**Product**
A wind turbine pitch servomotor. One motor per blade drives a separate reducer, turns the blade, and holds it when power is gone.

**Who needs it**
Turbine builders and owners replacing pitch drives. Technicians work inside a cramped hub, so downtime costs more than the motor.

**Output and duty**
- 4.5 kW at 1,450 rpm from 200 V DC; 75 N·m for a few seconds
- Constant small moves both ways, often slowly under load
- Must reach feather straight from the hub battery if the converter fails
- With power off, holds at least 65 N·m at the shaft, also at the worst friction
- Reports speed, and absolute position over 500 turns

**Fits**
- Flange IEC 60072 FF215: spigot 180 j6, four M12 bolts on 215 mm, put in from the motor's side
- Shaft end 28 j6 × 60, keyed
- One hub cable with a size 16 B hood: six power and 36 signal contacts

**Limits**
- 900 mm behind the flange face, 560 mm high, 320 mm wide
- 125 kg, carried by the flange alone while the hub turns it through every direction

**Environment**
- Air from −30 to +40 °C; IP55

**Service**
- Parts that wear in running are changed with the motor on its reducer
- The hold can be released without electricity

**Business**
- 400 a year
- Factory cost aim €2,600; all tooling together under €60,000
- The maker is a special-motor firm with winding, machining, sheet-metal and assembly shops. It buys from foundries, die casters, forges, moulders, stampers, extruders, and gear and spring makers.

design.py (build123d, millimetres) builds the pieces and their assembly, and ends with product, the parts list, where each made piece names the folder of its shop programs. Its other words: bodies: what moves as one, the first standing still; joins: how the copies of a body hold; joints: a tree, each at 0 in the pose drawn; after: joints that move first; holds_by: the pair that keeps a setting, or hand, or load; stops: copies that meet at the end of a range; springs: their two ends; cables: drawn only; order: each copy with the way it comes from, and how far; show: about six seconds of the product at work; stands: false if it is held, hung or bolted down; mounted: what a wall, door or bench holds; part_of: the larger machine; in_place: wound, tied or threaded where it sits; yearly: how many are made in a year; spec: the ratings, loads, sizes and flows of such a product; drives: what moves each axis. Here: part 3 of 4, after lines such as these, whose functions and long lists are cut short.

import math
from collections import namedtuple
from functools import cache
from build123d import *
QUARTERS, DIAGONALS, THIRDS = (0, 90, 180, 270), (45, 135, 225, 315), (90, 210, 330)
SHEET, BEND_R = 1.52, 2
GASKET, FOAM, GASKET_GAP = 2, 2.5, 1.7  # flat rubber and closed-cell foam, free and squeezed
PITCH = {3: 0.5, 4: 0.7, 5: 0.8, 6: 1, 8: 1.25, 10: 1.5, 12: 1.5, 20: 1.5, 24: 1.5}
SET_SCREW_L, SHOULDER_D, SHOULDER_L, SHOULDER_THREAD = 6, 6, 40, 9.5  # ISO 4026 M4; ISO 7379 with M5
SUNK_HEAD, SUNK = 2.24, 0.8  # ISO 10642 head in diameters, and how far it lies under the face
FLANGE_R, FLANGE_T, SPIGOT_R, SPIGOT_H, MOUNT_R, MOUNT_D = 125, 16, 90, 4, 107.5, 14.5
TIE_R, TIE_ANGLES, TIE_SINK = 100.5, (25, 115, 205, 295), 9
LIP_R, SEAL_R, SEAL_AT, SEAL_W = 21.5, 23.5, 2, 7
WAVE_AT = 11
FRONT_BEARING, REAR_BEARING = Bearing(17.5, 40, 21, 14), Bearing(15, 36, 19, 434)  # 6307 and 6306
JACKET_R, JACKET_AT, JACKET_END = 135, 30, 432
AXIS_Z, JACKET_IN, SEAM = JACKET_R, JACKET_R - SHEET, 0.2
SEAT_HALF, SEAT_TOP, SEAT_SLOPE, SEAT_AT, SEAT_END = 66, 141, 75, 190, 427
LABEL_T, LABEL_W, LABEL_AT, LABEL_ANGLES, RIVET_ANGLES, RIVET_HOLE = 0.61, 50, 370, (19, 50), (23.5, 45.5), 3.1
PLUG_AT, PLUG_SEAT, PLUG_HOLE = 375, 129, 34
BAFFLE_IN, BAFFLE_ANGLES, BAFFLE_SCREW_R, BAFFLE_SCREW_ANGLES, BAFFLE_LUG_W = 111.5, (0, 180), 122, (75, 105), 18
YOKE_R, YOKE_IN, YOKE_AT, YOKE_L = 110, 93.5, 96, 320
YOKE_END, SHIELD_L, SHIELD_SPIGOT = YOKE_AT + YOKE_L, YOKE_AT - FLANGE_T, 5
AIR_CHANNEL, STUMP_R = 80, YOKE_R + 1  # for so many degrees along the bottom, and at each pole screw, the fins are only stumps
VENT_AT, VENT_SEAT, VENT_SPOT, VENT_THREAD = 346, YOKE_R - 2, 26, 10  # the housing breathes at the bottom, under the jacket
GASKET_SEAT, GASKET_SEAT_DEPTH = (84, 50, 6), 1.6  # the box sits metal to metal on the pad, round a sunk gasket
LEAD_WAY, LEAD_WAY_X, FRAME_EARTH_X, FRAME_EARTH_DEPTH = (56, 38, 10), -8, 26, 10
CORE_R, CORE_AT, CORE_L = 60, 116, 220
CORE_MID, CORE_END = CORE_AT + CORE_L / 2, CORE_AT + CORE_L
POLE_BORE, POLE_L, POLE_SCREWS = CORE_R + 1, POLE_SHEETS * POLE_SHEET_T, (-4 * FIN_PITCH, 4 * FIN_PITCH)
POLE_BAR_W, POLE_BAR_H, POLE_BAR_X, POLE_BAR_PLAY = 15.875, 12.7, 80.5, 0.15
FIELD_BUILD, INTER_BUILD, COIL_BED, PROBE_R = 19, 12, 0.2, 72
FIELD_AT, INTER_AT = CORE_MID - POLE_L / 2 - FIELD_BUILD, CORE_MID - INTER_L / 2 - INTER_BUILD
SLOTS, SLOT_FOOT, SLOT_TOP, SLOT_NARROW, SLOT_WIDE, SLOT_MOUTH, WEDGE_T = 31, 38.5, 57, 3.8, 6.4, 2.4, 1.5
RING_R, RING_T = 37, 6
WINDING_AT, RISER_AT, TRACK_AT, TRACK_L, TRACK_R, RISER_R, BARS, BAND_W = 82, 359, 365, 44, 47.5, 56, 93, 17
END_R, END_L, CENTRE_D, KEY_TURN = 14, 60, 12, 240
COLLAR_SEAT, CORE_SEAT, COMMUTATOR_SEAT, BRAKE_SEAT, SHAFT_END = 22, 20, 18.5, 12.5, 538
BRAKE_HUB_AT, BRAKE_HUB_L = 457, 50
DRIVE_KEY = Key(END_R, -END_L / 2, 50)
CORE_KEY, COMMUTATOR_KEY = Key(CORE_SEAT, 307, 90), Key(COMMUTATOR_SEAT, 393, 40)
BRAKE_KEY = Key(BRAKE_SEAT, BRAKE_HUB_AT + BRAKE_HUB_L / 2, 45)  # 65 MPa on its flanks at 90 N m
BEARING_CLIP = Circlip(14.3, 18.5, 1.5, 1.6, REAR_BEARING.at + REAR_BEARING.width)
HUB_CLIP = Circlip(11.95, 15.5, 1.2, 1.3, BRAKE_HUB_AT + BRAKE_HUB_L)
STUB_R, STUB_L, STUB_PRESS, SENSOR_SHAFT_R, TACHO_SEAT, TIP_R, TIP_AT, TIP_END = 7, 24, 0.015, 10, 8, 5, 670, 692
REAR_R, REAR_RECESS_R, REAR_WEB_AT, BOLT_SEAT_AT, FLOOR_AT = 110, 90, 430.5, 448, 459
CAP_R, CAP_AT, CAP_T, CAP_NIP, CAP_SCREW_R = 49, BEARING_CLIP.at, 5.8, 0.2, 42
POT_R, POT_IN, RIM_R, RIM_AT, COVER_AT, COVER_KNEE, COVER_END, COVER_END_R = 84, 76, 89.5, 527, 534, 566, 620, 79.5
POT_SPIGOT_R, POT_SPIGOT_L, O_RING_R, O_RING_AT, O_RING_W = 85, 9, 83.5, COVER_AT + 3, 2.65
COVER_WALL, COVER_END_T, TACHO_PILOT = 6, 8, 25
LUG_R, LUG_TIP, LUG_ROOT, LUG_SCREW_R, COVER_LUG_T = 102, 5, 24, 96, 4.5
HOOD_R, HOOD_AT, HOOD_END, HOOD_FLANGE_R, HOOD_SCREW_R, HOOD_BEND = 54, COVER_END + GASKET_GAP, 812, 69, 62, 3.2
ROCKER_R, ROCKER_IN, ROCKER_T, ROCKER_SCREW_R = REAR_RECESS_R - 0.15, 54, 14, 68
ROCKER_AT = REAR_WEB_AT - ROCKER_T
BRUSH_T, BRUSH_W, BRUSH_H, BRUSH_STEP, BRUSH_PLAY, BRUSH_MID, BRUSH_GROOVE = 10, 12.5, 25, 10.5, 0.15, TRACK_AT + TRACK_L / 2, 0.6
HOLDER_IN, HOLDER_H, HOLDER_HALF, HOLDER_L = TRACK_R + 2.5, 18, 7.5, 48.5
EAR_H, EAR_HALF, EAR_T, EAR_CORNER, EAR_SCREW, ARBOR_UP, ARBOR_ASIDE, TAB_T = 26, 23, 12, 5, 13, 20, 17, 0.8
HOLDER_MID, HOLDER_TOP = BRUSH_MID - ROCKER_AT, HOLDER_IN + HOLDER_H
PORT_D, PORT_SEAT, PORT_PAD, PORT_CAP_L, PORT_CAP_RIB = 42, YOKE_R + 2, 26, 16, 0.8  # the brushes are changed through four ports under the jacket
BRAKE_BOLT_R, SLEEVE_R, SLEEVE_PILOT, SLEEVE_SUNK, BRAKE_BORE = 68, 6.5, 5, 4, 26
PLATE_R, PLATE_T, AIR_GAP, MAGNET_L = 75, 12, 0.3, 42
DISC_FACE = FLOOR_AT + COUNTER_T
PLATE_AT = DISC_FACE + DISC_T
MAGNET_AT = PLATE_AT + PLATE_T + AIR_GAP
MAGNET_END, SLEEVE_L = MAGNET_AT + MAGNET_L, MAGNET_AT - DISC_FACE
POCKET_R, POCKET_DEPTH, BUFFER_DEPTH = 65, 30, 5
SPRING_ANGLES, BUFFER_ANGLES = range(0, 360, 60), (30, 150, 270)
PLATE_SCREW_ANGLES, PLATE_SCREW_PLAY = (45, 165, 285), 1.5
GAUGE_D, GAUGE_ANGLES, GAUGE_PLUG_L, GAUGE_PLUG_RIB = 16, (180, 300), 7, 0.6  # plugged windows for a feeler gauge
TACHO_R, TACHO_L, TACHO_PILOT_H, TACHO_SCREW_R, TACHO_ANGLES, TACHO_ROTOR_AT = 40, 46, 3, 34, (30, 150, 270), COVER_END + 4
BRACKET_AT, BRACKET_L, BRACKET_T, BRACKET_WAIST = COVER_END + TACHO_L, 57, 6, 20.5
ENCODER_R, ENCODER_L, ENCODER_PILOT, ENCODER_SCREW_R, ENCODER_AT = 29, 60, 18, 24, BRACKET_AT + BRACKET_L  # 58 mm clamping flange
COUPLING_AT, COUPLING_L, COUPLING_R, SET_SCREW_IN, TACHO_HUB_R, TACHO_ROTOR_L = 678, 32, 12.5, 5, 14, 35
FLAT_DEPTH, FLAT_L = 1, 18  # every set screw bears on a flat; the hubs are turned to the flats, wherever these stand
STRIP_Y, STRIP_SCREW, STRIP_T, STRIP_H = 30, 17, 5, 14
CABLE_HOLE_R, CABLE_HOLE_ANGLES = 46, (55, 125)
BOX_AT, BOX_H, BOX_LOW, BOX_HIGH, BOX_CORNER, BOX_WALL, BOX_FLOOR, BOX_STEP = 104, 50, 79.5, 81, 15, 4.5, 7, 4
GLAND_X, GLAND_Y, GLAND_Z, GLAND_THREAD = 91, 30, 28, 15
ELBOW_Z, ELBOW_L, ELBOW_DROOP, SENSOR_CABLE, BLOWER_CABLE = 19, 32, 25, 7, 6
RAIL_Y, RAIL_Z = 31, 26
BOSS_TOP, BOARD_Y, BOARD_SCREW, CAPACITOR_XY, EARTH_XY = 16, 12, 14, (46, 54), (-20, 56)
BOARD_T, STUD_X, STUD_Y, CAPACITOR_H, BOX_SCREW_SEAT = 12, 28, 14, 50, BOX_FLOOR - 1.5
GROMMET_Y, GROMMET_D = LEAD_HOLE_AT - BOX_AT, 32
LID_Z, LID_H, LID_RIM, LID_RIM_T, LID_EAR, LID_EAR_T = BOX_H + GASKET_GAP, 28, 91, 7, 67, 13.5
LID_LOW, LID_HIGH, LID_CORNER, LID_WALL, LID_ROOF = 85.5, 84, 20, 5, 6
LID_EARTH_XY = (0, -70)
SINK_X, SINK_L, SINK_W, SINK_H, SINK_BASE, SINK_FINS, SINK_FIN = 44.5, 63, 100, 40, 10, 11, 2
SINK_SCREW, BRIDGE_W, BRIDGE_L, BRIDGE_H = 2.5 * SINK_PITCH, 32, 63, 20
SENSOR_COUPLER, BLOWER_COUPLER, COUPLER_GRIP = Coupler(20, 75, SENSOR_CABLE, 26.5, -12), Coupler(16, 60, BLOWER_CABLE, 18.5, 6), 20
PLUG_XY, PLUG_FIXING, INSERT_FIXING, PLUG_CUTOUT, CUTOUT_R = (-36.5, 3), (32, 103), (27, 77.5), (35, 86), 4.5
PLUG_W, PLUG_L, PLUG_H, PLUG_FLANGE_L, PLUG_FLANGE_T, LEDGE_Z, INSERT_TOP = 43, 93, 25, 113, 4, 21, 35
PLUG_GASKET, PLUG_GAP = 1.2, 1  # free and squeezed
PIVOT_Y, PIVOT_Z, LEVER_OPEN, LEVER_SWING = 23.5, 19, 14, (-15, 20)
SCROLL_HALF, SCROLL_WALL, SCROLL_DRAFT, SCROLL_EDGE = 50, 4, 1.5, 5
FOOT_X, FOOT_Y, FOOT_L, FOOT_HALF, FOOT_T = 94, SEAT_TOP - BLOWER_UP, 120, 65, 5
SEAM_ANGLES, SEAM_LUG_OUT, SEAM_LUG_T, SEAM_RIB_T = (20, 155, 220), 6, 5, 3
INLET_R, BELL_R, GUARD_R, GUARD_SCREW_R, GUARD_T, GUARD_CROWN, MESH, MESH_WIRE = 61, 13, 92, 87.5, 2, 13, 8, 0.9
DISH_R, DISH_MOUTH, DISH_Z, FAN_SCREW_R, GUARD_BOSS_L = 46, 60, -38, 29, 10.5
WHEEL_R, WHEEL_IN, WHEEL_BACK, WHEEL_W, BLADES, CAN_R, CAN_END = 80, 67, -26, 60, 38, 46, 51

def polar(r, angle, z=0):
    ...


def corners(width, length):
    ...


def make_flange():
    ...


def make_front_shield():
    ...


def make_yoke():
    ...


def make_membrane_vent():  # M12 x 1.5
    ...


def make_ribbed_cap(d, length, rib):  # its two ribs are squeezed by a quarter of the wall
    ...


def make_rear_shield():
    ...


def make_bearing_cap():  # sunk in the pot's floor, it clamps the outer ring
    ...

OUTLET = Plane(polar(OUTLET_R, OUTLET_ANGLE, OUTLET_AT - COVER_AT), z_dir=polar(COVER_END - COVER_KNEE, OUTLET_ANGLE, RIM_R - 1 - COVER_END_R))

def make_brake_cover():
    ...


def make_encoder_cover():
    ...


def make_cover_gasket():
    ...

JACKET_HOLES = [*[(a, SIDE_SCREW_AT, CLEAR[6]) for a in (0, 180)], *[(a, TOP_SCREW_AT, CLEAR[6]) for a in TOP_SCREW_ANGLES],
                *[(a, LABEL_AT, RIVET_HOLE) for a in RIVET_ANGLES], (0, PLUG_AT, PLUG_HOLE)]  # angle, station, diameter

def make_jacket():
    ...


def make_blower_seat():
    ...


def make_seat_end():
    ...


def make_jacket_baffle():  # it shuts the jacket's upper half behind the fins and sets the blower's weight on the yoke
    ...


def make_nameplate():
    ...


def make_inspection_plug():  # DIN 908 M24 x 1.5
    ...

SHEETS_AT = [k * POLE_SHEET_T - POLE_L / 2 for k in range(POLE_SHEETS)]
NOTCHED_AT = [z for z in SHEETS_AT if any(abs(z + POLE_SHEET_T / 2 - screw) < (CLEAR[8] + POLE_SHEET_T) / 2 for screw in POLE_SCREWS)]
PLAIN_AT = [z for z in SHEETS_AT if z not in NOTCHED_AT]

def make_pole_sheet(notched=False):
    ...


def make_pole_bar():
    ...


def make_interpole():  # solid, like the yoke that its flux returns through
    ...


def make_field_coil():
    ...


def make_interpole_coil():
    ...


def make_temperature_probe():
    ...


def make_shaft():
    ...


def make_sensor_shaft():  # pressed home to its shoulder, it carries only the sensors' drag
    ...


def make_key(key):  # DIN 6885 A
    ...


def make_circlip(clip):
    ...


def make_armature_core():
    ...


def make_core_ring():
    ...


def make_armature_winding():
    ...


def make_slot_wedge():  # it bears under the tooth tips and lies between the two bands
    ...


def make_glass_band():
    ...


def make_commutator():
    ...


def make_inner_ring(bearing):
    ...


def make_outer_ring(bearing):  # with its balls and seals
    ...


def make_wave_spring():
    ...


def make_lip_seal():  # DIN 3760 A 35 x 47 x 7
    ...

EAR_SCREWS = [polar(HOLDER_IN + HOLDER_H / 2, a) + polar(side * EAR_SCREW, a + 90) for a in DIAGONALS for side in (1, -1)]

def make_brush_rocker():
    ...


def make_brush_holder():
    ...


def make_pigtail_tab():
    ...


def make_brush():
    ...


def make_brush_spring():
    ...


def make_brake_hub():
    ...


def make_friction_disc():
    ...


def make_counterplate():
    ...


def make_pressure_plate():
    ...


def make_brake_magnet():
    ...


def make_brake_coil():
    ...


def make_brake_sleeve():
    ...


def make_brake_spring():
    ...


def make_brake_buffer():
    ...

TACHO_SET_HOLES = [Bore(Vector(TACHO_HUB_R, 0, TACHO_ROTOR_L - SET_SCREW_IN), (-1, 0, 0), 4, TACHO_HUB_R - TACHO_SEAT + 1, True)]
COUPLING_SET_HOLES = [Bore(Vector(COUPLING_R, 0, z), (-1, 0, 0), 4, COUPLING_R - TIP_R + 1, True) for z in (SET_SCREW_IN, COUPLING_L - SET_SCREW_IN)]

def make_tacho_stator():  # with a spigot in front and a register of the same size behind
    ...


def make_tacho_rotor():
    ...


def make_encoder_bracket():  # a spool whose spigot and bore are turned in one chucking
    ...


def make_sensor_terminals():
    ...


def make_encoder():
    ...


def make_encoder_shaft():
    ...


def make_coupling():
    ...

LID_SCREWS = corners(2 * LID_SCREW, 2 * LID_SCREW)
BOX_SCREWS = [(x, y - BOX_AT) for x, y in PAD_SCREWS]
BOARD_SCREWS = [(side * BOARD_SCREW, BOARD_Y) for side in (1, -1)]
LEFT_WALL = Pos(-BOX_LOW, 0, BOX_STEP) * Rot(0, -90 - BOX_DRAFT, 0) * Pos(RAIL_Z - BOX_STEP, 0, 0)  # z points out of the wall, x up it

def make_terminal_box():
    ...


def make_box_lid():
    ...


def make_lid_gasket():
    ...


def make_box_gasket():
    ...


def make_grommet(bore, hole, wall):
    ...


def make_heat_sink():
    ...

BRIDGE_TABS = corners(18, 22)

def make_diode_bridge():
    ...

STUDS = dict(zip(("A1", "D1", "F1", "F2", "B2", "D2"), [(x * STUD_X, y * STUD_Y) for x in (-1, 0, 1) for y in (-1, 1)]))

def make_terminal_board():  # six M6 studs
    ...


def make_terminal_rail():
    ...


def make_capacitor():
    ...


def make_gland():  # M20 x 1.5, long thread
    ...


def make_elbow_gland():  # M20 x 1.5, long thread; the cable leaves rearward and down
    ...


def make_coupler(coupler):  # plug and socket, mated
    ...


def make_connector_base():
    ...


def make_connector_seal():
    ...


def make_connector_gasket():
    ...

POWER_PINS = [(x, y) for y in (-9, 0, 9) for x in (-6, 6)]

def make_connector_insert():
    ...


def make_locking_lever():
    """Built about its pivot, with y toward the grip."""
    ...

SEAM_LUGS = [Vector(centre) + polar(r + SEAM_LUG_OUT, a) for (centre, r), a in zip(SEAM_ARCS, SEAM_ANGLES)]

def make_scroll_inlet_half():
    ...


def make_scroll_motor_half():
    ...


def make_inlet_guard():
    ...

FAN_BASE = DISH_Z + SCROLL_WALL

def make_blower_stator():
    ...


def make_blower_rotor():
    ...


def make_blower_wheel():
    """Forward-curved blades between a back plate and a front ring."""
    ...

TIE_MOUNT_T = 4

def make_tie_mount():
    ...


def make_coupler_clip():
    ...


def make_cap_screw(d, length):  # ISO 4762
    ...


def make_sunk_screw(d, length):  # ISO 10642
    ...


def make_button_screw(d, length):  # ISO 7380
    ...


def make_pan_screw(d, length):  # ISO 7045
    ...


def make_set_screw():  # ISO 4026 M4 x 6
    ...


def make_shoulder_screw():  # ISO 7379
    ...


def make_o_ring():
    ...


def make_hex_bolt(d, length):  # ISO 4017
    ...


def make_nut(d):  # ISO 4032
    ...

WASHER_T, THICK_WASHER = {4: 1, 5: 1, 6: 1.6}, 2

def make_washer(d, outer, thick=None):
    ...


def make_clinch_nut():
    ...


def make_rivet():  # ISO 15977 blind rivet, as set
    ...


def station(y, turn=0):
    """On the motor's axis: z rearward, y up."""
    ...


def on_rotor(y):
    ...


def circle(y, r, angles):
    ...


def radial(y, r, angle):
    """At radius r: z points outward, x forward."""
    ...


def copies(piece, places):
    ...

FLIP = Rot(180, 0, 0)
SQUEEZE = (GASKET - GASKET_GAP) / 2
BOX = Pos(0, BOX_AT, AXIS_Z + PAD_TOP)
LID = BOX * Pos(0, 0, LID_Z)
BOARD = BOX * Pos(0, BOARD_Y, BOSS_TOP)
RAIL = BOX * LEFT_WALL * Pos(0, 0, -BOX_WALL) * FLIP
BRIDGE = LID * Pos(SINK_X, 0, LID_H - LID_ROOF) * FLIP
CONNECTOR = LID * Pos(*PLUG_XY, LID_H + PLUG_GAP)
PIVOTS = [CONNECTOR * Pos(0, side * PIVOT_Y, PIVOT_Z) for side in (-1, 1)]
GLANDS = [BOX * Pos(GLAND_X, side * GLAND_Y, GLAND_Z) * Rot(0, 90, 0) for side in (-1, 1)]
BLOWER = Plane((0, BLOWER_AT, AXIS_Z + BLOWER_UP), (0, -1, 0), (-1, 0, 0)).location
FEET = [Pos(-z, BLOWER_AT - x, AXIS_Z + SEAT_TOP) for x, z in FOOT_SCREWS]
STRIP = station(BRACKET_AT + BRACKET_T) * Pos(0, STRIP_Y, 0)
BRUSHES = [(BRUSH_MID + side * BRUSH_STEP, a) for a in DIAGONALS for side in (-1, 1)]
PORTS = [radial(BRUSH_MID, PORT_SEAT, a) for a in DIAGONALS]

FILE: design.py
GAUGE_WINDOWS = [radial(MAGNET_AT, POT_R, a) for a in GAUGE_ANGLES]
ARBOR = Pos(HOLDER_IN + ARBOR_UP, ARBOR_ASIDE, 0)
TABS = [radial(BRUSH_MID, HOLDER_TOP, a) for a in DIAGONALS]
CLIP = FEET[-1] * Pos(0, 0, FOOT_T)
SENSOR_PLUG, BLOWER_PLUG = (CLIP * Plane((c.x, 0, c.z), z_dir=(0, 1, 0)).location for c in (SENSOR_COUPLER, BLOWER_COUPLER))
JACKET_SEATS = [*[radial(at, JACKET_R, a) for a, at, _ in JACKET_HOLES[:4]], *circle(YOKE_END + SHEET, BAFFLE_SCREW_R, BAFFLE_SCREW_ANGLES)]
RAIL_SEATS = [BOX * LEFT_WALL * Pos(0, side * RAIL_Y, 0) for side in (-1, 1)]
ROCKER_SEATS = circle(FLOOR_AT, ROCKER_SCREW_R, (0, 180))
SET_SEATS = [*[radial(TACHO_ROTOR_AT + b.at.Z, TACHO_SEAT - FLAT_DEPTH + SET_SCREW_L, KEY_TURN) for b in TACHO_SET_HOLES],
             *[radial(COUPLING_AT + b.at.Z, TIP_R - FLAT_DEPTH + SET_SCREW_L, KEY_TURN) for b in COUPLING_SET_HOLES]]
EARTH_SEATS = [BOX * Pos(*EARTH_XY, BOSS_TOP), BOX * Pos(-FRAME_EARTH_X, GROMMET_Y, -FRAME_EARTH_DEPTH)]  # in the box, and on the frame

# Each kind of screw: standard, size, length and the seats of its heads
SCREWS = {
    "Flange screw": ("ISO4762", 8, 100, [p * FLIP for p in circle(TIE_SINK, TIE_R, TIE_ANGLES)]),
    "Shield bolt": ("ISO4017", 8, 45, circle(BOLT_SEAT_AT, TIE_R, QUARTERS)),
    "Pole screw": ("ISO10642", 8, 35, [radial(CORE_MID + z, STUMP_R - SUNK, a) for a in DIAGONALS for z in POLE_SCREWS]),
    "Interpole screw": ("ISO10642", 6, 30, [radial(CORE_MID + z, STUMP_R - SUNK, a) for a in QUARTERS for z in POLE_SCREWS]),
    "Bearing cap screw": ("ISO10642", 4, 16, circle(CAP_AT + CAP_T - SUNK, CAP_SCREW_R, QUARTERS)),
    "Rocker screw": ("ISO4762", 5, 45, [p * Pos(0, 0, THICK_WASHER) for p in ROCKER_SEATS]),
    "Holder screw": ("ISO4762", 4, 20, [station(ROCKER_AT - EAR_T) * Pos(p) * FLIP for p in EAR_SCREWS]),
    "Brush terminal screw": ("ISO7380", 4, 10, [p * Pos(0, 0, TAB_T) for p in TABS]),
    "Brake bolt": ("ISO4762", 6, 90, circle(MAGNET_END, BRAKE_BOLT_R, THIRDS)),
    "Strip screw": ("ISO7045", 3, 10, [STRIP * Pos(side * STRIP_SCREW, 0, STRIP_T) for side in (1, -1)]),
    "Brake cover screw": ("ISO4762", 4, 10, circle(COVER_AT + COVER_LUG_T, LUG_SCREW_R, DIAGONALS)),
    "Tacho screw": ("ISO4762", 4, 60, circle(BRACKET_AT + BRACKET_T, TACHO_SCREW_R, TACHO_ANGLES)),
    "Encoder screw": ("ISO4762", 3, 12, [p * FLIP for p in circle(ENCODER_AT - BRACKET_T, ENCODER_SCREW_R, THIRDS)]),
    "Encoder cover screw": ("ISO4762", 4, 12, circle(HOOD_AT + SHEET, HOOD_SCREW_R, DIAGONALS)),
    "Jacket screw": ("ISO4762", 6, 20, [p * Pos(0, 0, WASHER_T[6]) for p in JACKET_SEATS]),
    "Foot screw": ("ISO4762", 6, 16, [p * Pos(0, 0, FOOT_T + TIE_MOUNT_T) for p in FEET]),
    "Scroll screw": ("ISO7045", 4, 16, [BLOWER * Pos(lug) * Pos(0, 0, -SEAM_LUG_T) * FLIP for lug in SEAM_LUGS]),
    "Blower motor screw": ("ISO7045", 4, 10, [BLOWER * Pos(polar(FAN_SCREW_R, a, DISH_Z)) * FLIP for a in DIAGONALS]),
    "Guard screw": ("ISO7380", 4, 12, [BLOWER * Pos(polar(GUARD_SCREW_R, a, SCROLL_HALF + GUARD_T)) for a in QUARTERS]),
    "Box screw": ("ISO4762", 6, 20, [BOX * Pos(x, y, BOX_SCREW_SEAT) for x, y in BOX_SCREWS]),
    "Board screw": ("ISO4762", 5, 20, [BOX * Pos(x, y, BOSS_TOP + BOARD_T) for x, y in BOARD_SCREWS]),
    "Earth screw": ("ISO4762", 5, 10, [p * Pos(0, 0, WASHER_T[5]) for p in EARTH_SEATS]),
    "Rail screw": ("ISO4762", 5, 12, [p * Pos(0, 0, WASHER_T[5]) for p in RAIL_SEATS]),
    "Lid screw": ("ISO4762", 5, 25, [LID * Pos(x, y, LID_EAR_T) for x, y in LID_SCREWS]),
    "Lid earth screw": ("ISO7045", 4, 12, [LID * Pos(*LID_EARTH_XY, LID_H + WASHER_T[4])]),
    "Bridge screw": ("ISO4762", 5, 20, [BRIDGE * Pos(0, side * SINK_SCREW, 4) for side in (1, -1)]),
    "Connector screw": ("ISO4762", 4, 10, [CONNECTOR * Pos(x, y, PLUG_FLANGE_T) for x, y in corners(*PLUG_FIXING)]),
    "Insert screw": ("ISO7045", 3, 10, [CONNECTOR * Pos(x, y, LEDGE_Z + 3) for x, y in corners(*INSERT_FIXING)]),
}


def screws(name):
    standard, d, length, seats = SCREWS[name]
    makers = {"ISO4762": make_cap_screw, "ISO10642": make_sunk_screw, "ISO7380": make_button_screw, "ISO7045": make_pan_screw, "ISO4017": make_hex_bolt}
    return copies(makers[standard](d, length), seats)


if __name__ == "__main__":
    assembly = Compound(children=[
        station(0) * make_flange(),  # Flange-1
        station(FLANGE_T) * make_front_shield(),  # Front shield-1
        station(YOKE_AT) * make_yoke(),  # Yoke-1
        *copies(make_ribbed_cap(PORT_D, PORT_CAP_L, PORT_CAP_RIB), PORTS),  # Port cap
        radial(VENT_AT, VENT_SEAT, 270) * make_membrane_vent(),  # Membrane vent-1
        station(YOKE_END) * make_rear_shield(),  # Rear shield-1
        *copies(make_ribbed_cap(GAUGE_D, GAUGE_PLUG_L, GAUGE_PLUG_RIB), GAUGE_WINDOWS),  # Gauge plug
        station(CAP_AT) * make_bearing_cap(),  # Bearing cap-1
        station(COVER_AT) * make_brake_cover(),  # Brake cover-1
        station(O_RING_AT + O_RING_W / 2) * make_o_ring(),  # O-ring-1
        station(COVER_AT) * OUTLET.location * Pos(0, 0, -COVER_WALL - 0.3) * make_grommet(SENSOR_CABLE, 13, COVER_WALL + 0.3),  # Cover grommet-1
        station(COVER_END - (FOAM - GASKET_GAP) / 2) * make_cover_gasket(),  # Cover gasket-1
        station(HOOD_AT) * make_encoder_cover(),  # Encoder cover-1
        station(JACKET_AT) * make_jacket(),  # Jacket-1
        station(SEAT_AT) * make_blower_seat(),  # Blower seat-1
        *copies(make_seat_end(), [station(SEAT_AT), station(SEAT_END - SHEET)]),  # Seat end
        station(YOKE_END) * make_jacket_baffle(),  # Jacket baffle-1
        *copies(make_clinch_nut(), [p * Pos(0, 0, -SHEET) * FLIP for p in FEET]),  # Clinch nut
        station(LABEL_AT) * make_nameplate(),  # Nameplate-1
        *copies(make_rivet(), [radial(LABEL_AT, JACKET_R + LABEL_T, a) for a in RIVET_ANGLES]),  # Rivet
        radial(PLUG_AT, PLUG_SEAT, 0) * make_inspection_plug(),  # Inspection plug-1
        *copies(make_pole_sheet(), [station(CORE_MID + z, a) for a in DIAGONALS for z in PLAIN_AT]),  # Pole sheet
        *copies(make_pole_sheet(notched=True), [station(CORE_MID + z, a) for a in DIAGONALS for z in NOTCHED_AT]),  # Notched pole sheet

        *copies(make_pole_bar(), [station(CORE_MID, a) * Pos(POLE_BAR_X, 0, 0) for a in DIAGONALS]),  # Pole bar
        *copies(make_field_coil(), [station(CORE_MID, a) for a in DIAGONALS]),  # Field coil
        *copies(make_interpole(), [station(CORE_MID, a) for a in QUARTERS]),  # Interpole
        *copies(make_interpole_coil(), [station(CORE_MID, a) for a in QUARTERS]),  # Interpole coil
        *copies(make_temperature_probe(), [station(y, a) * Pos(PROBE_R, 0, 0) for y, a in ((FIELD_AT, 45), (INTER_AT, 90))]),  # Temperature probe
        on_rotor(0) * make_shaft(),  # Shaft-1
        on_rotor(DRIVE_KEY.at) * make_key(DRIVE_KEY),  # Drive key-1
        on_rotor(CORE_KEY.at) * make_key(CORE_KEY),  # Core key-1
        on_rotor(COMMUTATOR_KEY.at) * make_key(COMMUTATOR_KEY),  # Commutator key-1
        on_rotor(BRAKE_KEY.at) * make_key(BRAKE_KEY),  # Brake key-1
        on_rotor(CORE_AT) * make_armature_core(),  # Armature core-1
        *copies(make_core_ring(), [on_rotor(CORE_AT - RING_T), on_rotor(CORE_END)]),  # Core ring
        on_rotor(CORE_AT) * make_armature_winding(),  # Armature winding-1
        *copies(make_slot_wedge(), [on_rotor(CORE_AT) * p for p in PolarLocations(SLOT_TOP + WEDGE_T / 2, SLOTS)]),  # Slot wedge
        *copies(make_glass_band(), [on_rotor(CORE_AT - 4 - BAND_W), on_rotor(CORE_END + 4)]),  # Glass band
        on_rotor(TRACK_AT) * make_commutator(),  # Commutator-1
        on_rotor(SHAFT_END) * make_sensor_shaft(),  # Sensor shaft-1
        station(FRONT_BEARING.at) * make_inner_ring(FRONT_BEARING),  # Front bearing inner-1
        station(FRONT_BEARING.at) * make_outer_ring(FRONT_BEARING),  # Front bearing outer-1
        station(REAR_BEARING.at) * make_inner_ring(REAR_BEARING),  # Rear bearing inner-1
        station(REAR_BEARING.at) * make_outer_ring(REAR_BEARING),  # Rear bearing outer-1
        on_rotor(BEARING_CLIP.at) * make_circlip(BEARING_CLIP),  # Bearing circlip-1
        station(WAVE_AT) * make_wave_spring(),  # Wave spring-1
        station(SEAL_AT) * make_lip_seal(),  # Lip seal-1
        station(ROCKER_AT) * make_brush_rocker(),  # Brush rocker-1
        *copies(make_brush_holder(), [station(ROCKER_AT, a) * Pos(HOLDER_IN, 0, 0) for a in DIAGONALS]),  # Brush holder
        *copies(make_shoulder_screw(), [station(ROCKER_AT - EAR_T - SHOULDER_L, a) * ARBOR * FLIP for a in DIAGONALS]),  # Spring arbor
        *copies(make_pigtail_tab(), TABS),  # Pigtail tab
        *copies(make_brush(), [station(y, a) for y, a in BRUSHES]),  # Brush
        *copies(make_brush_spring(), [station(y, a) * ARBOR for y, a in BRUSHES]),  # Brush spring
        station(FLOOR_AT) * make_counterplate(),  # Counterplate-1
        on_rotor(BRAKE_HUB_AT) * make_brake_hub(),  # Brake hub-1
        on_rotor(HUB_CLIP.at) * make_circlip(HUB_CLIP),  # Hub circlip-1
        on_rotor(DISC_FACE) * make_friction_disc(),  # Friction disc-1
        station(PLATE_AT) * make_pressure_plate(),  # Pressure plate-1
        *copies(make_shoulder_screw(), circle(PLATE_AT + PLATE_T + SHOULDER_L, POCKET_R, PLATE_SCREW_ANGLES)),  # Plate screw
        *copies(make_brake_sleeve(), circle(DISC_FACE, BRAKE_BOLT_R, THIRDS)),  # Brake sleeve
        station(MAGNET_AT) * make_brake_magnet(),  # Brake magnet-1
        station(MAGNET_AT) * make_brake_coil(),  # Brake coil-1
        *copies(make_brake_spring(), circle(MAGNET_AT - AIR_GAP, POCKET_R, SPRING_ANGLES)),  # Brake spring
        *copies(make_brake_buffer(), circle(MAGNET_AT, POCKET_R, BUFFER_ANGLES)),  # Brake buffer
        STRIP * make_sensor_terminals(),  # Sensor terminals-1
        station(COVER_END) * make_tacho_stator(),  # Tacho stator-1
        on_rotor(TACHO_ROTOR_AT) * make_tacho_rotor(),  # Tacho rotor-1
        on_rotor(COUPLING_AT) * make_coupling(),  # Coupling-1
        *copies(make_set_screw(), SET_SEATS),  # Set screw
        station(BRACKET_AT) * make_encoder_bracket(),  # Encoder bracket-1
        station(ENCODER_AT) * make_encoder(),  # Encoder-1
        on_rotor(ENCODER_AT) * make_encoder_shaft(),  # Encoder shaft-1
        BOX * Pos(0, GROMMET_Y, -(GASKET + GASKET_SEAT_DEPTH) / 2) * make_box_gasket(),  # Box gasket-1
        BOX * make_terminal_box(),  # Terminal box-1
        BOX * Pos(0, GROMMET_Y, 0) * make_grommet(26, GROMMET_D, BOX_FLOOR),  # Box grommet-1
        BOARD * make_terminal_board(),  # Terminal board-1
        RAIL * make_terminal_rail(),  # Terminal rail-1
        BOX * Pos(*CAPACITOR_XY, BOSS_TOP) * make_capacitor(),  # Capacitor-1
        GLANDS[0] * make_elbow_gland(),  # Metal gland-1
        GLANDS[1] * make_gland(),  # Plastic gland-1
        SENSOR_PLUG * make_coupler(SENSOR_COUPLER),  # Sensor coupler-1
        BLOWER_PLUG * make_coupler(BLOWER_COUPLER),  # Blower coupler-1
        BOX * Pos(0, 0, BOX_H - SQUEEZE) * make_lid_gasket(),  # Lid gasket-1
        LID * make_box_lid(),  # Box lid-1
        LID * Pos(SINK_X, 0, LID_H) * make_heat_sink(),  # Heat sink-1
        BRIDGE * make_diode_bridge(),  # Diode bridge-1
        CONNECTOR * Pos(0, 0, -(PLUG_GASKET + PLUG_GAP) / 2) * make_connector_gasket(),  # Connector gasket-1
        CONNECTOR * make_connector_base(),  # Connector base-1
        CONNECTOR * Pos(0, 0, PLUG_H) * make_connector_seal(),  # Connector seal-1
        CONNECTOR * make_connector_insert(),  # Connector insert-1
        *copies(make_locking_lever(), [PIVOTS[0] * Rot(LEVER_OPEN, 0, 180), PIVOTS[1]]),  # Locking lever
        BLOWER * make_scroll_inlet_half(),  # Scroll inlet half-1
        BLOWER * make_scroll_motor_half(),  # Scroll motor half-1
        BLOWER * Pos(0, 0, SCROLL_HALF) * make_inlet_guard(),  # Inlet guard-1
        BLOWER * make_blower_stator(),  # Blower stator-1
        BLOWER * make_blower_rotor(),  # Blower rotor-1
        BLOWER * Pos(0, 0, WHEEL_BACK) * make_blower_wheel(),  # Blower wheel-1
        *copies(make_tie_mount(), [p * Pos(0, 0, FOOT_T) for p in FEET[:-1]]),  # Tie mount
        CLIP * make_coupler_clip(),  # Coupler clip-1
        *copies(make_washer(6, 12), JACKET_SEATS),  # Washer M6
        *copies(make_washer(5, 10), EARTH_SEATS),  # Washer M5
        *copies(make_washer(5, 15, THICK_WASHER), ROCKER_SEATS),  # Rocker washer
        *copies(make_washer(5, 15), RAIL_SEATS),  # Bonded washer M5
        LID * Pos(*LID_EARTH_XY, LID_H) * make_washer(4, 7),  # Bonded washer M4-1
        *copies(make_nut(6), [BOARD * Pos(x, y, BOARD_T + 4) for x, y in STUDS.values()]),  # Terminal nut
        *copies(make_nut(5), [RAIL * Pos(0, side * RAIL_Y, 1.5) for side in (1, -1)]),  # Rail nut
        LID * Pos(*LID_EARTH_XY, LID_H - LID_ROOF) * FLIP * make_nut(4),  # Earth nut-1
        *copies(make_nut(4), [BLOWER * Pos(lug) * Pos(0, 0, SEAM_LUG_T) for lug in SEAM_LUGS]),  # Scroll nut
        *screws("Flange screw"),  # Flange screw
        *screws("Shield bolt"),  # Shield bolt
        *screws("Pole screw"),  # Pole screw
        *screws("Interpole screw"),  # Interpole screw
        *screws("Bearing cap screw"),  # Bearing cap screw
        *screws("Rocker screw"),  # Rocker screw
        *screws("Holder screw"),  # Holder screw
        *screws("Brush terminal screw"),  # Brush terminal screw
        *screws("Brake bolt"),  # Brake bolt
        *screws("Strip screw"),  # Strip screw
        *screws("Brake cover screw"),  # Brake cover screw
        *screws("Tacho screw"),  # Tacho screw
        *screws("Encoder screw"),  # Encoder screw
        *screws("Encoder cover screw"),  # Encoder cover screw
        *screws("Jacket screw"),  # Jacket screw
        *screws("Foot screw"),  # Foot screw
        *screws("Scroll screw"),  # Scroll screw
        *screws("Blower motor screw"),  # Blower motor screw
        *screws("Guard screw"),  # Guard screw
        *screws("Box screw"),  # Box screw
        *screws("Board screw"),  # Board screw
        *screws("Earth screw"),  # Earth screw
        *screws("Rail screw"),  # Rail screw
        *screws("Lid screw"),  # Lid screw
        *screws("Lid earth screw"),  # Lid earth screw
        *screws("Bridge screw"),  # Bridge screw
        *screws("Connector screw"),  # Connector screw
        *screws("Insert screw"),  # Insert screw
    ])


# ---------------------------------------------------------------- product

def many(name, count):
    return [f"{name}-{k + 1}" for k in range(count)]


def point(place, *local):
    return [round(v, 2) for v in (place * Pos(*local or (0, 0, 0))).position]


def spot(y, r, angle):
    return point(station(y), *polar(r, angle))


def way(place):
    return [round(v, 6) for v in Plane(place).z_dir]


def made(material, finish, *names, **more):
    return {name: {"folder": name.lower().replace(" ", "_"), "material": material, "finish": finish, **more} for name in names}


def bought(name, material, finish, grams, **more):
    return {"bought": name, "material": material, "finish": finish, "grams": grams, **more}


def thread(male, d, z0, z1, places=((0, 0),)):
    return [{"male": male, "d": d, "pitch": PITCH[d], "from": [*tuple(p)[:2], z0], "to": [*tuple(p)[:2], z1]} for p in places]


def set_threads(bores):
    return [{"male": False, "d": b.d, "pitch": PITCH[b.d], "from": list(b.at), "to": list(b.at + Vector(b.along) * (b.depth - 1))} for b in bores]


def put(names, source=None, travel=40):
    return {"put": [names] if isinstance(names, str) else names, **({"from": source, "travel": travel} if source else {})}


def fit(name, places, travel):
    """One step for copies that come in the same way, else a step for each."""
    names, ways = many(name, len(places)), [way(p) for p in places]
    return [put(names, ways[0], travel)] if all(w == ways[0] for w in ways) else [put(n, w, travel) for n, w in zip(names, ways)]


def screw_in(name, travel=30):
    return fit(name, SCREWS[name][3], SCREWS[name][2] + travel)


def group(name, steps, source, travel):
    return [{"group": name, "steps": steps}, put("@" + name, source, travel)]


def stack(pole):
    """The sheets of one main pole, from front to rear."""
    names = {z: f"{name}-{pole * len(places) + k + 1}" for name, places in (("Pole sheet", PLAIN_AT), ("Notched pole sheet", NOTCHED_AT))
             for k, z in enumerate(places)}
    return [names[z] for z in SHEETS_AT]


def cable(d, colour, *points):
    return {"d": d, "finish": colour + " rubber", "through": [["frame", p] for p in points]}


def stud(name, above=0):
    return point(BOARD, *STUDS[name], BOARD_T + 12 + above)


def tab(k, below=0):
    return point(BRIDGE, *BRIDGE_TABS[k], BRIDGE_H + below)


def pin(xy, below=0):
    return point(CONNECTOR, *xy, -below)


def clamp(k, out=0):
    return point(RAIL, 0, 4.2 * (4.5 - k), 22 + out)


def brush_terminal(k):
    return spot(BRUSH_MID, HOLDER_TOP + TAB_T + 2.2, DIAGONALS[k])


def through_floor(x, y):
    return [point(BOX, x, GROMMET_Y + y, z) for z in (22, 4, -16)]


def into(plug, coupler, end):
    """The last points of a cable that enters a coupler at its front (0) or rear (1)."""
    return [point(plug, 0, 0, coupler.length - z if end else z) for z in (0, COUPLER_GRIP)]


def service_loop(out, back, reach):
    """A lead runs forward under the lid in one lane (x, z), turns at the front wall and comes back in another."""
    r = math.dist(out, back) / 2
    return [point(BOX, out[0], reach + r, out[1]), point(BOX, (out[0] + back[0]) / 2, reach, (out[1] + back[1]) / 2), point(BOX, back[0], reach + r, back[1])]


FRONT, REAR, ABOVE, BELOW, LEFT, RIGHT = [0, -1, 0], [0, 1, 0], [0, 0, 1], [0, 0, -1], [-1, 0, 0], [1, 0, 0]
KEY_WAY = way(radial(0, 0, KEY_TURN))
BLUE, BLACK = "#7783b2 paint", "#17171a paint"
BLOWER_MOTOR = "closed external-rotor fan motor, IP55, size 68, 230 V AC 240 W 2100 rpm, with thermal cut-out"
TACHO, ENCODER = "hollow-shaft DC tachogenerator, bore 16, 20 V at 1000 rpm, with encoder register", "multiturn encoder 58 mm, 4096 turns, SSI, 24 V, 10 mm shaft with flat, with M12 plug"
HOUSING = "heavy-duty connector bulkhead housing, size 16 B, with FKM seal and two locking levers"
BEARING_6307 = "ball bearing 6307-2RS C3, 35 x 80 x 21, with FKM seals and high-temperature grease"
BEARING_6306 = "ball bearing 6306-2RS C3, 30 x 72 x 19, with FKM seals and high-temperature grease"
SHOULDER_SCREW = bought("shoulder screw ISO 7379 6 x 40, M5", "steel", "blackened steel", 12, threads=thread(True, 5, -SHOULDER_L, -SHOULDER_L - SHOULDER_THREAD))
INTER_END, LINK_R, RETURN_R = 2 * CORE_MID - INTER_AT, 81, 72  # the last interpole coil has both its ends in front, at these two radii
COVER_OUTLET = station(COVER_AT) * OUTLET.location

product = {
    "name": "Wind turbine pitch servomotor, frame 112, 4.5 kW DC",
    "yearly": 400,
    "pieces": {
        **made("cast iron", BLUE, "Flange"),
        **made("ductile iron", BLUE, "Yoke"),
        **made("aluminium A356", BLUE, "Front shield", "Rear shield", "Brake cover", "Terminal box", "Box lid"),
        **made("aluminium A356", BLACK, "Scroll inlet half", "Scroll motor half"),
        **made("aluminium 5052-H32", BLUE, "Encoder cover"),
        **made("aluminium 5052-H32", "#2c55a8 paint", "Nameplate"),
        **made("aluminium 6063-T6", "black", "Heat sink"),
        **made("aluminium 6061-T6", "aluminium", "Encoder bracket"),
        **made("steel DC01", BLUE, "Jacket", "Blower seat", "Seat end", "Jacket baffle"),
        **made("mild steel S235", "blackened steel", "Interpole", "Bearing cap"),
        **made("steel DC01", "steel", "Pole sheet", "Notched pole sheet"),
        **made("mild steel S235", "steel", "Pole bar"),
        **made("mild steel S235", "zinc steel", "Brake magnet"),
        **made("steel C45", "steel", "Shaft", "Sensor shaft"),
        **made("steel C45", "blackened steel", "Core ring", "Brake hub", "Counterplate", "Pressure plate", "Brake sleeve"),
        **made("spring steel", "steel", "Brake spring"),
        **made("spring steel", "nickel", "Brush spring", flexible=True),
        **made("brass C360", "brass", "Brush holder"),
        **made("phenolic laminate", "#6b3a22 plastic", "Brush rocker"),
        **made("rubber NBR", "black rubber", "Box gasket", "Lid gasket"),
        **made("foam", "black rubber", "Cover gasket"),
        "Armature core": bought("lamination stack 120 x 220, 31 slots, 440 interlocked sheets of 0.5 mm M400-50A", "steel", "#7a2f3a paint", 11000),
        "Armature winding": bought("enamelled copper wire 2 x 1.5 in hand, class H, 93 wave coils of 2 turns in aramid slot liners, 200 V 26 A", "copper", "copper", 4200),
        "Field coil": bought("taped compound field coil of enamelled copper wire, shunt 540 turns 50 V 1.8 A, series 7 turns 26 A", "copper", "#c9a24a paint", 980),
        "Interpole coil": bought("taped interpole coil of enamelled flat copper wire 2 x 3, 30 turns in four layers, 26 A", "copper", "copper", 720),
        "Slot wedge": bought("slot wedge 1.5 x 6.4 x 220, class H epoxy-glass laminate", "glass fibre", "#b9b48a plastic", 4),
        "Glass band": bought("resin-glass banding tape 17 wide", "glass fibre", "#a5552f plastic", 28),
        "Commutator": bought("moulded commutator 95 x 50, 93 copper bars with mica", "copper", "copper", 1700),
        "Brush": bought("carbon brush 10 x 12.5 x 25 with pigtail", "graphite", "dark grey plastic", 7),
        "Pigtail tab": bought("twin push-on tab 6.3 x 0.8 with M4 eye", "brass", "brass", 2),
        "Spring arbor": SHOULDER_SCREW,
        "Plate screw": SHOULDER_SCREW,
        "Temperature probe": bought("Pt100 winding temperature sensor", "ceramic", "white plastic", 2),
        "Front bearing inner": bought(BEARING_6307, "steel", "steel", 130),
        "Front bearing outer": bought(BEARING_6307, "steel", "steel", 330),
        "Rear bearing inner": bought(BEARING_6306, "steel", "steel", 100),
        "Rear bearing outer": bought(BEARING_6306, "steel", "steel", 250),
        "Wave spring": bought("wave spring washer 79 x 69 x 0.8 for an 80 mm bearing, 6 high, 130 N at 3", "spring steel", "blackened steel", 7, flexible=True),
        "Lip seal": bought("radial shaft seal DIN 3760 A 35 x 47 x 7", "rubber FKM", "black rubber", 9),
        "O-ring": {"bought": "ORING 167x2", "material": "rubber NBR"},
        "Bearing circlip": bought("circlip DIN 471 30 x 1.5", "spring steel", "blackened steel", 4, flexible=True),
        "Hub circlip": bought("circlip DIN 471 25 x 1.2", "spring steel", "blackened steel", 3, flexible=True),
        "Drive key": bought("parallel key DIN 6885 A 8 x 7 x 50", "steel", "steel", 21),
        "Core key": bought("parallel key DIN 6885 A 8 x 7 x 90", "steel", "steel", 39),
        "Commutator key": bought("parallel key DIN 6885 A 8 x 7 x 40", "steel", "steel", 17),
        "Brake key": bought("parallel key DIN 6885 A 8 x 7 x 45", "steel", "steel", 19),
        # Rubber, sealant, resin and leads in the closed housing are free of silicone, whose vapour wears the brushes; the EPDM is peroxide-cured
        "Port cap": bought("ribbed sealing cap for a 42 mm hole", "rubber EPDM", "black rubber", 11),
        "Membrane vent": bought("screw-in membrane vent M12 x 1.5 with captive EPDM ring, IP68, to 125 C", "PA6", "black plastic", 2.5,
                                threads=thread(True, 12, 0, -VENT_THREAD)),
        "Gauge plug": bought("ribbed sealing cap for a 16 mm hole", "rubber EPDM", "black rubber", 1.4),
        "Friction disc": bought("brake friction disc 120 x 10, lined both sides, friction 0.35 and at least 0.30, 30 teeth of module 1.5", "aluminium", "#4a3a30 plastic", 240),
        "Brake coil": bought("potted brake solenoid coil 24 V 60 W, class H", "copper", "copper", 800),
        "Brake buffer": bought("rubber buffer 7.4 x 5.3", "rubber EPDM", "black rubber", 0.3),
        "Sensor terminals": bought("terminal block, pluggable and keyed, 12 ways in two rows, 160 V 8 A", "PA6", "#d8d4c4 plastic", 14),
        "Tacho stator": bought(TACHO, "aluminium", "dark grey paint", 560),
        "Tacho rotor": bought(TACHO, "steel", "copper", 220, threads=set_threads(TACHO_SET_HOLES)),
        "Coupling": bought("bellows coupling 25 x 32, bores 10", "aluminium", "aluminium", 35, threads=set_threads(COUPLING_SET_HOLES)),
        "Set screw": {"bought": f"ISO4026 M4x{SET_SCREW_L}"},
        "Encoder": bought(ENCODER, "aluminium", "aluminium", 370, threads=thread(False, 3, 0, 7, [polar(ENCODER_SCREW_R, a) for a in THIRDS])),
        "Encoder shaft": bought(ENCODER, "stainless steel", "steel", 30),
        "Inspection plug": bought("screw plug DIN 908 M24 x 1.5 with captive nitrile ring", "steel", BLUE, 62, threads=thread(True, 24, 0, -14)),
        "Cover grommet": bought("sealing grommet with strain relief, 7 mm cable in a 13 mm hole", "rubber EPDM", "black rubber", 2),
        "Box grommet": bought("cable grommet, 26 mm bore in a 32 mm hole", "rubber EPDM", "black rubber", 5),
        "Terminal board": bought("motor terminal board, six M6 studs, 630 V 100 A", "bakelite", "#d8d4c4 plastic", 160,
                                 threads=thread(True, 6, BOARD_T + 4, BOARD_T + 12, STUDS.values())),
        "Terminal rail": bought("terminal block, ten double-deck terminals on a 15 mm rail, 500 V 17 A", "PA6", "grey plastic", 70),
        "Capacitor": bought("motor capacitor 6 uF 450 V with M8 stud", "PP", "white plastic", 50, threads=thread(True, 8, 0, -7)),
        "Diode bridge": bought("bridge rectifier module 800 V 80 A, insulated base", "PBT-GF30", "black plastic", 90),
        "Metal gland": bought("elbow cable gland M20 x 1.5, IP68", "brass", "nickel", 85, threads=thread(True, 20, 0, -GLAND_THREAD)),
        "Plastic gland": bought("cable gland M20 x 1.5, 6 to 12 mm, IP68", "PA6", "light grey plastic", 11, threads=thread(True, 20, 0, -GLAND_THREAD)),
        "Sensor coupler": bought("cable plug and socket, keyed and screened, 12 poles, 63 V 5 A, IP67", "zinc", "nickel", 90),
        "Blower coupler": bought("cable plug and socket M12, keyed (S-coded), 3 poles and earth, 630 V 12 A, IP67", "PA6", "black plastic", 22),
        "Connector base": bought(HOUSING, "aluminium", "#9b9b96 paint", 90, threads=thread(False, 3, LEDGE_Z, LEDGE_Z - 10, corners(*INSERT_FIXING))),
        "Connector seal": bought(HOUSING, "rubber FKM", "black rubber", 7),
        "Connector gasket": bought("flange gasket for a size 16 B housing", "rubber NBR", "black rubber", 3),
        "Locking lever": bought(HOUSING, "PC", "#b4b4ae plastic", 18),
        "Connector insert": bought("male connector insert, size 16 B, 6 pins 690 V 40 A, 36 pins 250 V 10 A in a sealed housing, earth", "PC", "#ddd9b8 plastic", 110),
        "Blower stator": bought(BLOWER_MOTOR, "steel", BLACK, 1200,
                                threads=thread(False, 4, FAN_BASE, WHEEL_BACK - 1, [polar(FAN_SCREW_R, a) for a in DIAGONALS])),
        "Blower rotor": bought(BLOWER_MOTOR, "aluminium", BLACK, 690),
        "Blower wheel": bought("forward-curved blower wheel 160 x 60, 600 m3/h", "galvanised steel", "dark grey paint", 370),
        "Inlet guard": bought("welded wire guard for a 160 blower, holes on 175", "steel", "#2a2a2c paint", 110),
        "Tie mount": bought("screw-on cable tie mount, M6, with steel compression sleeve", "PA6", "#eeeadb plastic", 3),
        "Coupler clip": bought("screw-on twin cable clip, 14 and 18 mm, M6, with steel compression sleeve", "PA6", "#eeeadb plastic", 5),
        "Rivet": bought("blind rivet ISO 15977 3 x 6", "aluminium", "aluminium", 0.3, set=True),
        "Clinch nut": {"bought": "CLINCH M6"},
        "Washer M5": {"bought": "ISO7089 M5"},
        "Washer M6": {"bought": "ISO7089 M6"},
        "Rocker washer": bought("thick washer DIN 7349 5.3 x 15 x 2", "steel", "zinc steel", 2.4),
        "Bonded washer M5": bought("bonded washer 5.3 x 15, steel with a nitrile lip", "steel", "zinc steel", 1.2),
        "Bonded washer M4": bought("bonded washer M4, steel with a nitrile lip", "steel", "zinc steel", 0.2),
        "Terminal nut": {"bought": "ISO4032 M6", "finish": "brass"},
        "Rail nut": {"bought": "ISO4032 M5"},
        "Earth nut": {"bought": "ISO4032 M4"},
        "Scroll nut": {"bought": "ISO4032 M4"},
        **{name: {"bought": f"{standard} M{d}x{length}", "finish": "zinc steel"} for name, (standard, d, length, _) in SCREWS.items()},
    },
    "bodies": {
        "frame": ["Flange-1"],
        "armature": ["Shaft-1", "Drive key-1", "Core key-1", "Commutator key-1", "Brake key-1", "Armature core-1", *many("Core ring", 2), "Armature winding-1",
                     *many("Slot wedge", SLOTS), *many("Glass band", 2), "Commutator-1", "Sensor shaft-1", "Front bearing inner-1",
                     "Rear bearing inner-1", "Bearing circlip-1", "Brake hub-1", "Hub circlip-1", "Friction disc-1", "Tacho rotor-1", "Coupling-1",
                     "Encoder shaft-1", *many("Set screw", 3)],
        "brake plate": ["Pressure plate-1", *many("Plate screw", 3)],
        "blower wheel": ["Blower rotor-1", "Blower wheel-1"],
        "front lever": ["Locking lever-1"],
        "rear lever": ["Locking lever-2"],
    },
    "joints": [
        {"name": "shaft", "type": "hinge", "on": "frame", "moves": "armature", "at": point(station(FRONT_BEARING.at)), "axis": REAR,
         "after": {"brake": AIR_GAP}},
        {"name": "brake", "type": "slide", "on": "frame", "moves": "brake plate", "at": point(station(PLATE_AT)), "axis": REAR, "range": [0, AIR_GAP]},
        {"name": "blower", "type": "hinge", "on": "frame", "moves": "blower wheel", "at": point(BLOWER), "axis": RIGHT},
        # The levers latch over the pins of the cable's hood, which is no part of the motor
        {"name": "front latch", "type": "hinge", "on": "frame", "moves": "front lever", "at": point(PIVOTS[0]), "axis": RIGHT,
         "range": [v - LEVER_OPEN for v in LEVER_SWING], "holds_by": "hand"},
        {"name": "rear latch", "type": "hinge", "on": "frame", "moves": "rear lever", "at": point(PIVOTS[1]), "axis": LEFT,
         "range": LEVER_SWING, "holds_by": "hand"},
    ],
    "stops": [{"joint": "brake", "at": 0, "between": ["Pressure plate-1", "Friction disc-1"]},
              {"joint": "brake", "at": AIR_GAP, "between": ["Pressure plate-1", "Brake magnet-1"]}],
    "springs": [{"copy": name, "from": ["frame", spot(MAGNET_AT + POCKET_DEPTH, POCKET_R, a)], "to": ["brake plate", spot(MAGNET_AT - AIR_GAP, POCKET_R, a)]}
                for name, a in zip(many("Brake spring", 6), SPRING_ANGLES)],
    # 1154 ampere-turns drive 10 mWb through a pole. With 372 conductors, wave wound, that is 180 V at 1450 rpm and 1.19 N m an ampere;
    # windings (0.57 ohm hot), brushes and bridge drop another 18 V. So 26 A give 29.6 N m net, and 65 A give 75 N m for seconds.
    # The interpoles have 1.29 times the armature's ampere-turns. Of 1000 W lost inside, shunt field included, 360 W arise in the rotor:
    # in air of 40 C the yoke runs near 90 C and the armature near 165 C, under the 180 C of class H.
    "drives": [{"joint": "shaft", "by": ["Field coil-1", "Armature winding-1"], "rated": 29.6, "peak": 75, "speed": 1450 * 6, "brake": True},
               {"joint": "blower", "by": ["Blower stator-1", "Blower rotor-1"], "rated": 0.6, "peak": 0.9, "speed": 2100 * 6}],
    # Every screw goes in with anaerobic threadlocker, which also seals through threads; spigots and the heat sink's base are bedded in sealant.
    "joins": [
        ["Blower seat-1", "Jacket-1", "weld"], ["Jacket baffle-1", "Jacket-1", "weld"],  # TIG fillets
        *[[end, other, "weld"] for end in many("Seat end", 2) for other in ("Blower seat-1", "Jacket-1")],
        *[[nut, "Blower seat-1", "press"] for nut in many("Clinch nut", 4)],
        *[[rivet, "Jacket-1", "stake"] for rivet in many("Rivet", 2)],  # set by pulling their mandrels
        *[[stack(k)[end], f"Pole bar-{k + 1}", "weld"] for k in range(4) for end in (0, -1)],  # TIG, with the stack under the press
        # In the field system and the armature, glue is the impregnating resin
        *[[coil, "Yoke-1", "glue"] for coil in many("Field coil", 4)],
        *[[coil, pole, "glue"] for coil, pole in zip(many("Interpole coil", 4), many("Interpole", 4))],
        ["Temperature probe-1", "Field coil-1", "glue"], ["Temperature probe-2", "Interpole coil-2", "glue"],
        *[[name, "Armature core-1", "glue"] for name in ("Armature winding-1", *many("Slot wedge", SLOTS))],
        *[[band, "Armature winding-1", "glue"] for band in many("Glass band", 2)],
        ["Armature winding-1", "Commutator-1", "solder"],  # one seam for 186 coil ends in their risers
        *[[name, "Shaft-1", "press"] for name in ("Armature core-1", *many("Core ring", 2), "Commutator-1", "Sensor shaft-1",
                                                   "Front bearing inner-1", "Rear bearing inner-1")],
        ["Drive key-1", "Shaft-1", "press"], ["Lip seal-1", "Flange-1", "press"],
        *[[cap, "Yoke-1", "press"] for cap in many("Port cap", 4)],
        *[[plug, "Rear shield-1", "press"] for plug in many("Gauge plug", 2)],
        *[[sleeve, "Counterplate-1", "press"] for sleeve in many("Brake sleeve", 3)],
        ["Coupler clip-1", "Blower coupler-1", "clamp"], ["Coupler clip-1", "Sensor coupler-1", "clamp"],
        ["Brake coil-1", "Brake magnet-1", "glue"],
        ["Blower wheel-1", "Blower rotor-1", "press"],
    ],
    # Converter, battery, fuses, safety chain and the armature's 2.8 ohm resistor for battery runs sit in the hub's cabinet;
    # every rail comes in at the connector.
    #   Armature 200 V 26 A (65 A for seconds), 6 mm2: two 40 A pins, A1, holders 1 and 3, commutator, holders 2 and 4, interpoles, B2,
    #   bridge, two 40 A pins. Series field, the same current: bridge plus, D1, four field coils, D2, bridge minus.
    #   Shunt field 200 V 1.8 A: the last two power pins, F1 and F2. Pt100 on a field coil and on an interpole coil: signal pins, terminal rail.
    #   Blower 230 V AC 1.1 A with its capacitor: two signal pins with empty neighbours, terminal rail, plastic gland, coupler.
    #   Brake 24 V 2.5 A, tachogenerator, encoder 24 V: signal pins, terminal rail, screened hybrid cable through the metal gland and its coupler,
    #   sensor terminals under the encoder cover. Earth: connector, lid screw, box screw, frame screw; the rail's earth terminal serves the blower.
    # Every lead from lid to box has a loop, so that the lid stands open at the front wall while the studs are wired.
    "cables": [
        # armature circuit
        *[cable(4, "red", pin(xy), pin((xy[0], xy[1] - 4), 11), *service_loop((x, 67), (x + 12, 40), -68), stud("A1"))
          for xy, x in zip(POWER_PINS[:2], (-44, -36))],
        cable(4.5, "red", stud("A1"), point(BOX, -16, -20, 42), *through_floor(-8, 0), spot(72, 84, 80), spot(104, 84, 75), spot(CORE_MID, 87, 75),
              spot(355, 87, 75), spot(380, 88, 68), spot(386, 83, 54), brush_terminal(0)),
        cable(4.5, "red", brush_terminal(0), spot(386, 83, 36), spot(378, 89, 22), *[spot(361, 89, a) for a in range(0, -91, -18)], spot(378, 89, 250),
              spot(386, 84, 234), brush_terminal(2)),
        cable(4.5, "blue", brush_terminal(3), spot(386, 81, 306), spot(378, 81, 292), spot(360, 84, 278), *[spot(355, 88, a) for a in range(260, 179, -20)],
              spot(378, 88, 160), spot(386, 84, 144), brush_terminal(1)),
        cable(4.5, "blue", brush_terminal(1), spot(386, 83, 126), spot(380, 84, 110), spot(362, 83, 96), spot(INTER_END, LINK_R, 90)),
        *[cable(4.5, "blue", spot(y, LINK_R, a), spot(y + 13 * side, LINK_R, a + 8), *[spot(y + 17 * side, LINK_R, a + t) for t in (25, 45, 65)],
                spot(y + 13 * side, LINK_R, a + 82), spot(y, LINK_R, a + 90)) for y, side, a in ((INTER_AT, -1, 90), (INTER_END, 1, 180), (INTER_AT, -1, 270))],
        cable(4.5, "blue", stud("B2"), point(BOX, 16, -20, 42), *through_floor(8, 0), spot(52, 80, 84), spot(56, 76, 55), spot(70, 78, 25),
              spot(95, RETURN_R, 4), spot(INTER_AT, RETURN_R, 0)),
        cable(4.5, "blue", tab(1), *service_loop((56, 49), (28, 44), -64), stud("B2")),
        *[cable(4, "blue", tab(3), point(BOX, 38, -22 + y, 52), point(BOX, 5, -10 + y, 55), pin((xy[0] + 6, xy[1]), 18), pin(xy))
          for xy, y in zip(POWER_PINS[2:4], (-2, 3))],
        # series and shunt fields; the links between the coils have a core for each
        cable(4.5, "black", tab(0), point(BOX, 22, -8, 59), *service_loop((18, 62), (-12, 52), -66), point(BOX, -16, 0, 48), stud("D1")),
        cable(4.5, "black", tab(2), point(BOX, 65, -10, 54), *service_loop((67, 56), (41, 38), -68), point(BOX, 42, 0, 42), stud("D2")),
        cable(4.5, "black", stud("D1"), point(BOX, -13, 5, 43), point(BOX, -6, -22, 42), *through_floor(-3, 7), spot(78, 80, 78), spot(FIELD_AT, 78, 58)),
        cable(4.5, "black", stud("D2"), point(BOX, 13, 5, 45), point(BOX, 6, -22, 42), *through_floor(3, 7), spot(78, 80, 102), spot(FIELD_AT, 78, 122)),
        *[cable(5, "black", spot(FIELD_AT, 74, a + 12), spot(FIELD_AT - 9, 74, a + 28), spot(FIELD_AT - 12, 74, a + 45), spot(FIELD_AT - 9, 74, a + 62),
                spot(FIELD_AT, 74, a + 78)) for a in DIAGONALS[1:]],
        *[cable(2.5, "white", pin(xy), pin((xy[0] + 4, xy[1] - 4), 12), point(BOX, x, -20, 67), *service_loop((x, 68), (x + 24, 58), -58),
                point(BOX, x + 24, -20, 58), stud(name)) for xy, x, name in zip(POWER_PINS[4:], (-24, -20), ("F1", "F2"))],
        cable(2.5, "white", stud("F1"), point(BOX, -1, -26, 40), *through_floor(-2, 0), spot(74, 78, 76), spot(FIELD_AT, 78, 52)),

        cable(2.5, "white", stud("F2"), point(BOX, 5, 5, 46), point(BOX, 2, -28, 46), *through_floor(2, 0), spot(74, 78, 104), spot(FIELD_AT, 78, 128)),
        # brush pigtails, pushed onto their tabs
        *[cable(1.5, "brown", point(p, side * (BRUSH_STEP - 4), -2, TRACK_R + BRUSH_H - HOLDER_TOP), point(p, side * 7, -2, 14), point(p, side * 6, -7, 20),
                point(p, side * 5, -11.6, 12)) for p in TABS for side in (-1, 1)],
        # Pt100s, signal loom, capacitor and earth
        cable(3, "grey", clamp(0), clamp(0, 12), point(BOX, -16, -42, 36), *through_floor(0, -8), spot(66, 78, 72), spot(84, 71, 50),
              spot(FIELD_AT - 3, PROBE_R, 45)),
        cable(3, "grey", clamp(2), clamp(2, 12), point(BOX, -12, -42, 33), *through_floor(4, -8), spot(68, 80, 92), spot(90, PROBE_R, 90),
              spot(INTER_AT - 3, PROBE_R, 90)),
        cable(6, "grey", pin((0, 23)), pin((-4, 17), 16), point(BOX, -54, -10, 61), *service_loop((-56, 62), (-42, 28), -62), point(BOX, -40, -18, 26), clamp(5)),
        cable(3.5, "white", point(BOX, *CAPACITOR_XY, BOSS_TOP + CAPACITOR_H), point(BOX, 22, 52, 69), point(BOX, -20, 42, 50), clamp(9, 10), clamp(9)),
        cable(4, "green", pin((0, -32)), pin((4, -36), 12), point(BOX, -16, -56, 58), point(LID, *LID_EARTH_XY, LID_H - 12)),
        cable(4, "green", point(LID, *LID_EARTH_XY, LID_H - 12), point(BOX, 8, -45, 66), point(BOX, 12, 20, 66), point(BOX, 12, 56, 56), point(BOX, -6, 66, 38),
              point(EARTH_SEATS[0], 0, 0, 6)),
        cable(4, "green", point(EARTH_SEATS[0], 0, 0, 6), point(BOX, -44, 44, 20), point(BOX, -46, 10, 14), point(BOX, -40, -22, 20), point(BOX, -22, -41, 26),
              point(BOX, -8, -42, 12), point(BOX, -7, -42, -3), point(BOX, -14, -39, -8), point(EARTH_SEATS[1], 4, 0, 3)),
        # blower
        cable(5, "brown", pin((6, 28)), pin((4, 22), 19), point(BOX, -46, -10, 56), *service_loop((-48, 56), (-32, 30), -54), point(BOX, -36, -12, 45), clamp(7)),
        cable(BLOWER_CABLE, "black", point(BLOWER, 0, 0, DISH_Z), point(BLOWER, 2, -12, -55), point(BLOWER, 5, -36, -73), point(BLOWER, 10, -63, -84),
              point(BLOWER, 36, -88, -82), point(BLOWER_PLUG, 0, 0, BLOWER_COUPLER.length + 20), *into(BLOWER_PLUG, BLOWER_COUPLER, 1)),
        cable(BLOWER_CABLE, "black", *into(BLOWER_PLUG, BLOWER_COUPLER, 0)[::-1], point(GLANDS[1], 15, 52, -7), point(GLANDS[1], 26, 36, 18),
              point(GLANDS[1], 27, 15, 35), point(GLANDS[1], 15, 3, 38), point(GLANDS[1], 4.5, 0, 32.5), point(GLANDS[1], 0, 0, 21),
              point(GLANDS[1], 0, 0, 5), point(GLANDS[1], 0, 0, -18), point(BOX, 45, 33, 31), point(BOX, 15, 41, 34), point(BOX, -20, 42, 33),
              point(BOX, -42, 35, 30), clamp(8)),
        # brake and sensors; the hybrid cable and the brake's lead are threaded through the brake cover as it goes on
        cable(SENSOR_CABLE, "black", point(STRIP, 13, 4, STRIP_H - 2), spot(BRACKET_AT + 4, CABLE_HOLE_R + 1, CABLE_HOLE_ANGLES[0]),
              *[spot(y, CABLE_HOLE_R, CABLE_HOLE_ANGLES[0]) for y in (COVER_END + 20, COVER_END, COVER_END - 12)], spot(592, 42, 72), spot(587, 52, 102),
              point(COVER_OUTLET, 0, 0, -14), point(COVER_OUTLET, 0, 0, 4), [52, 570, AXIS_Z + 102], [72, 510, AXIS_Z + 114], [82, 435, AXIS_Z + 116],
              point(SENSOR_PLUG, 0, 0, SENSOR_COUPLER.length + 25), *into(SENSOR_PLUG, SENSOR_COUPLER, 1)),
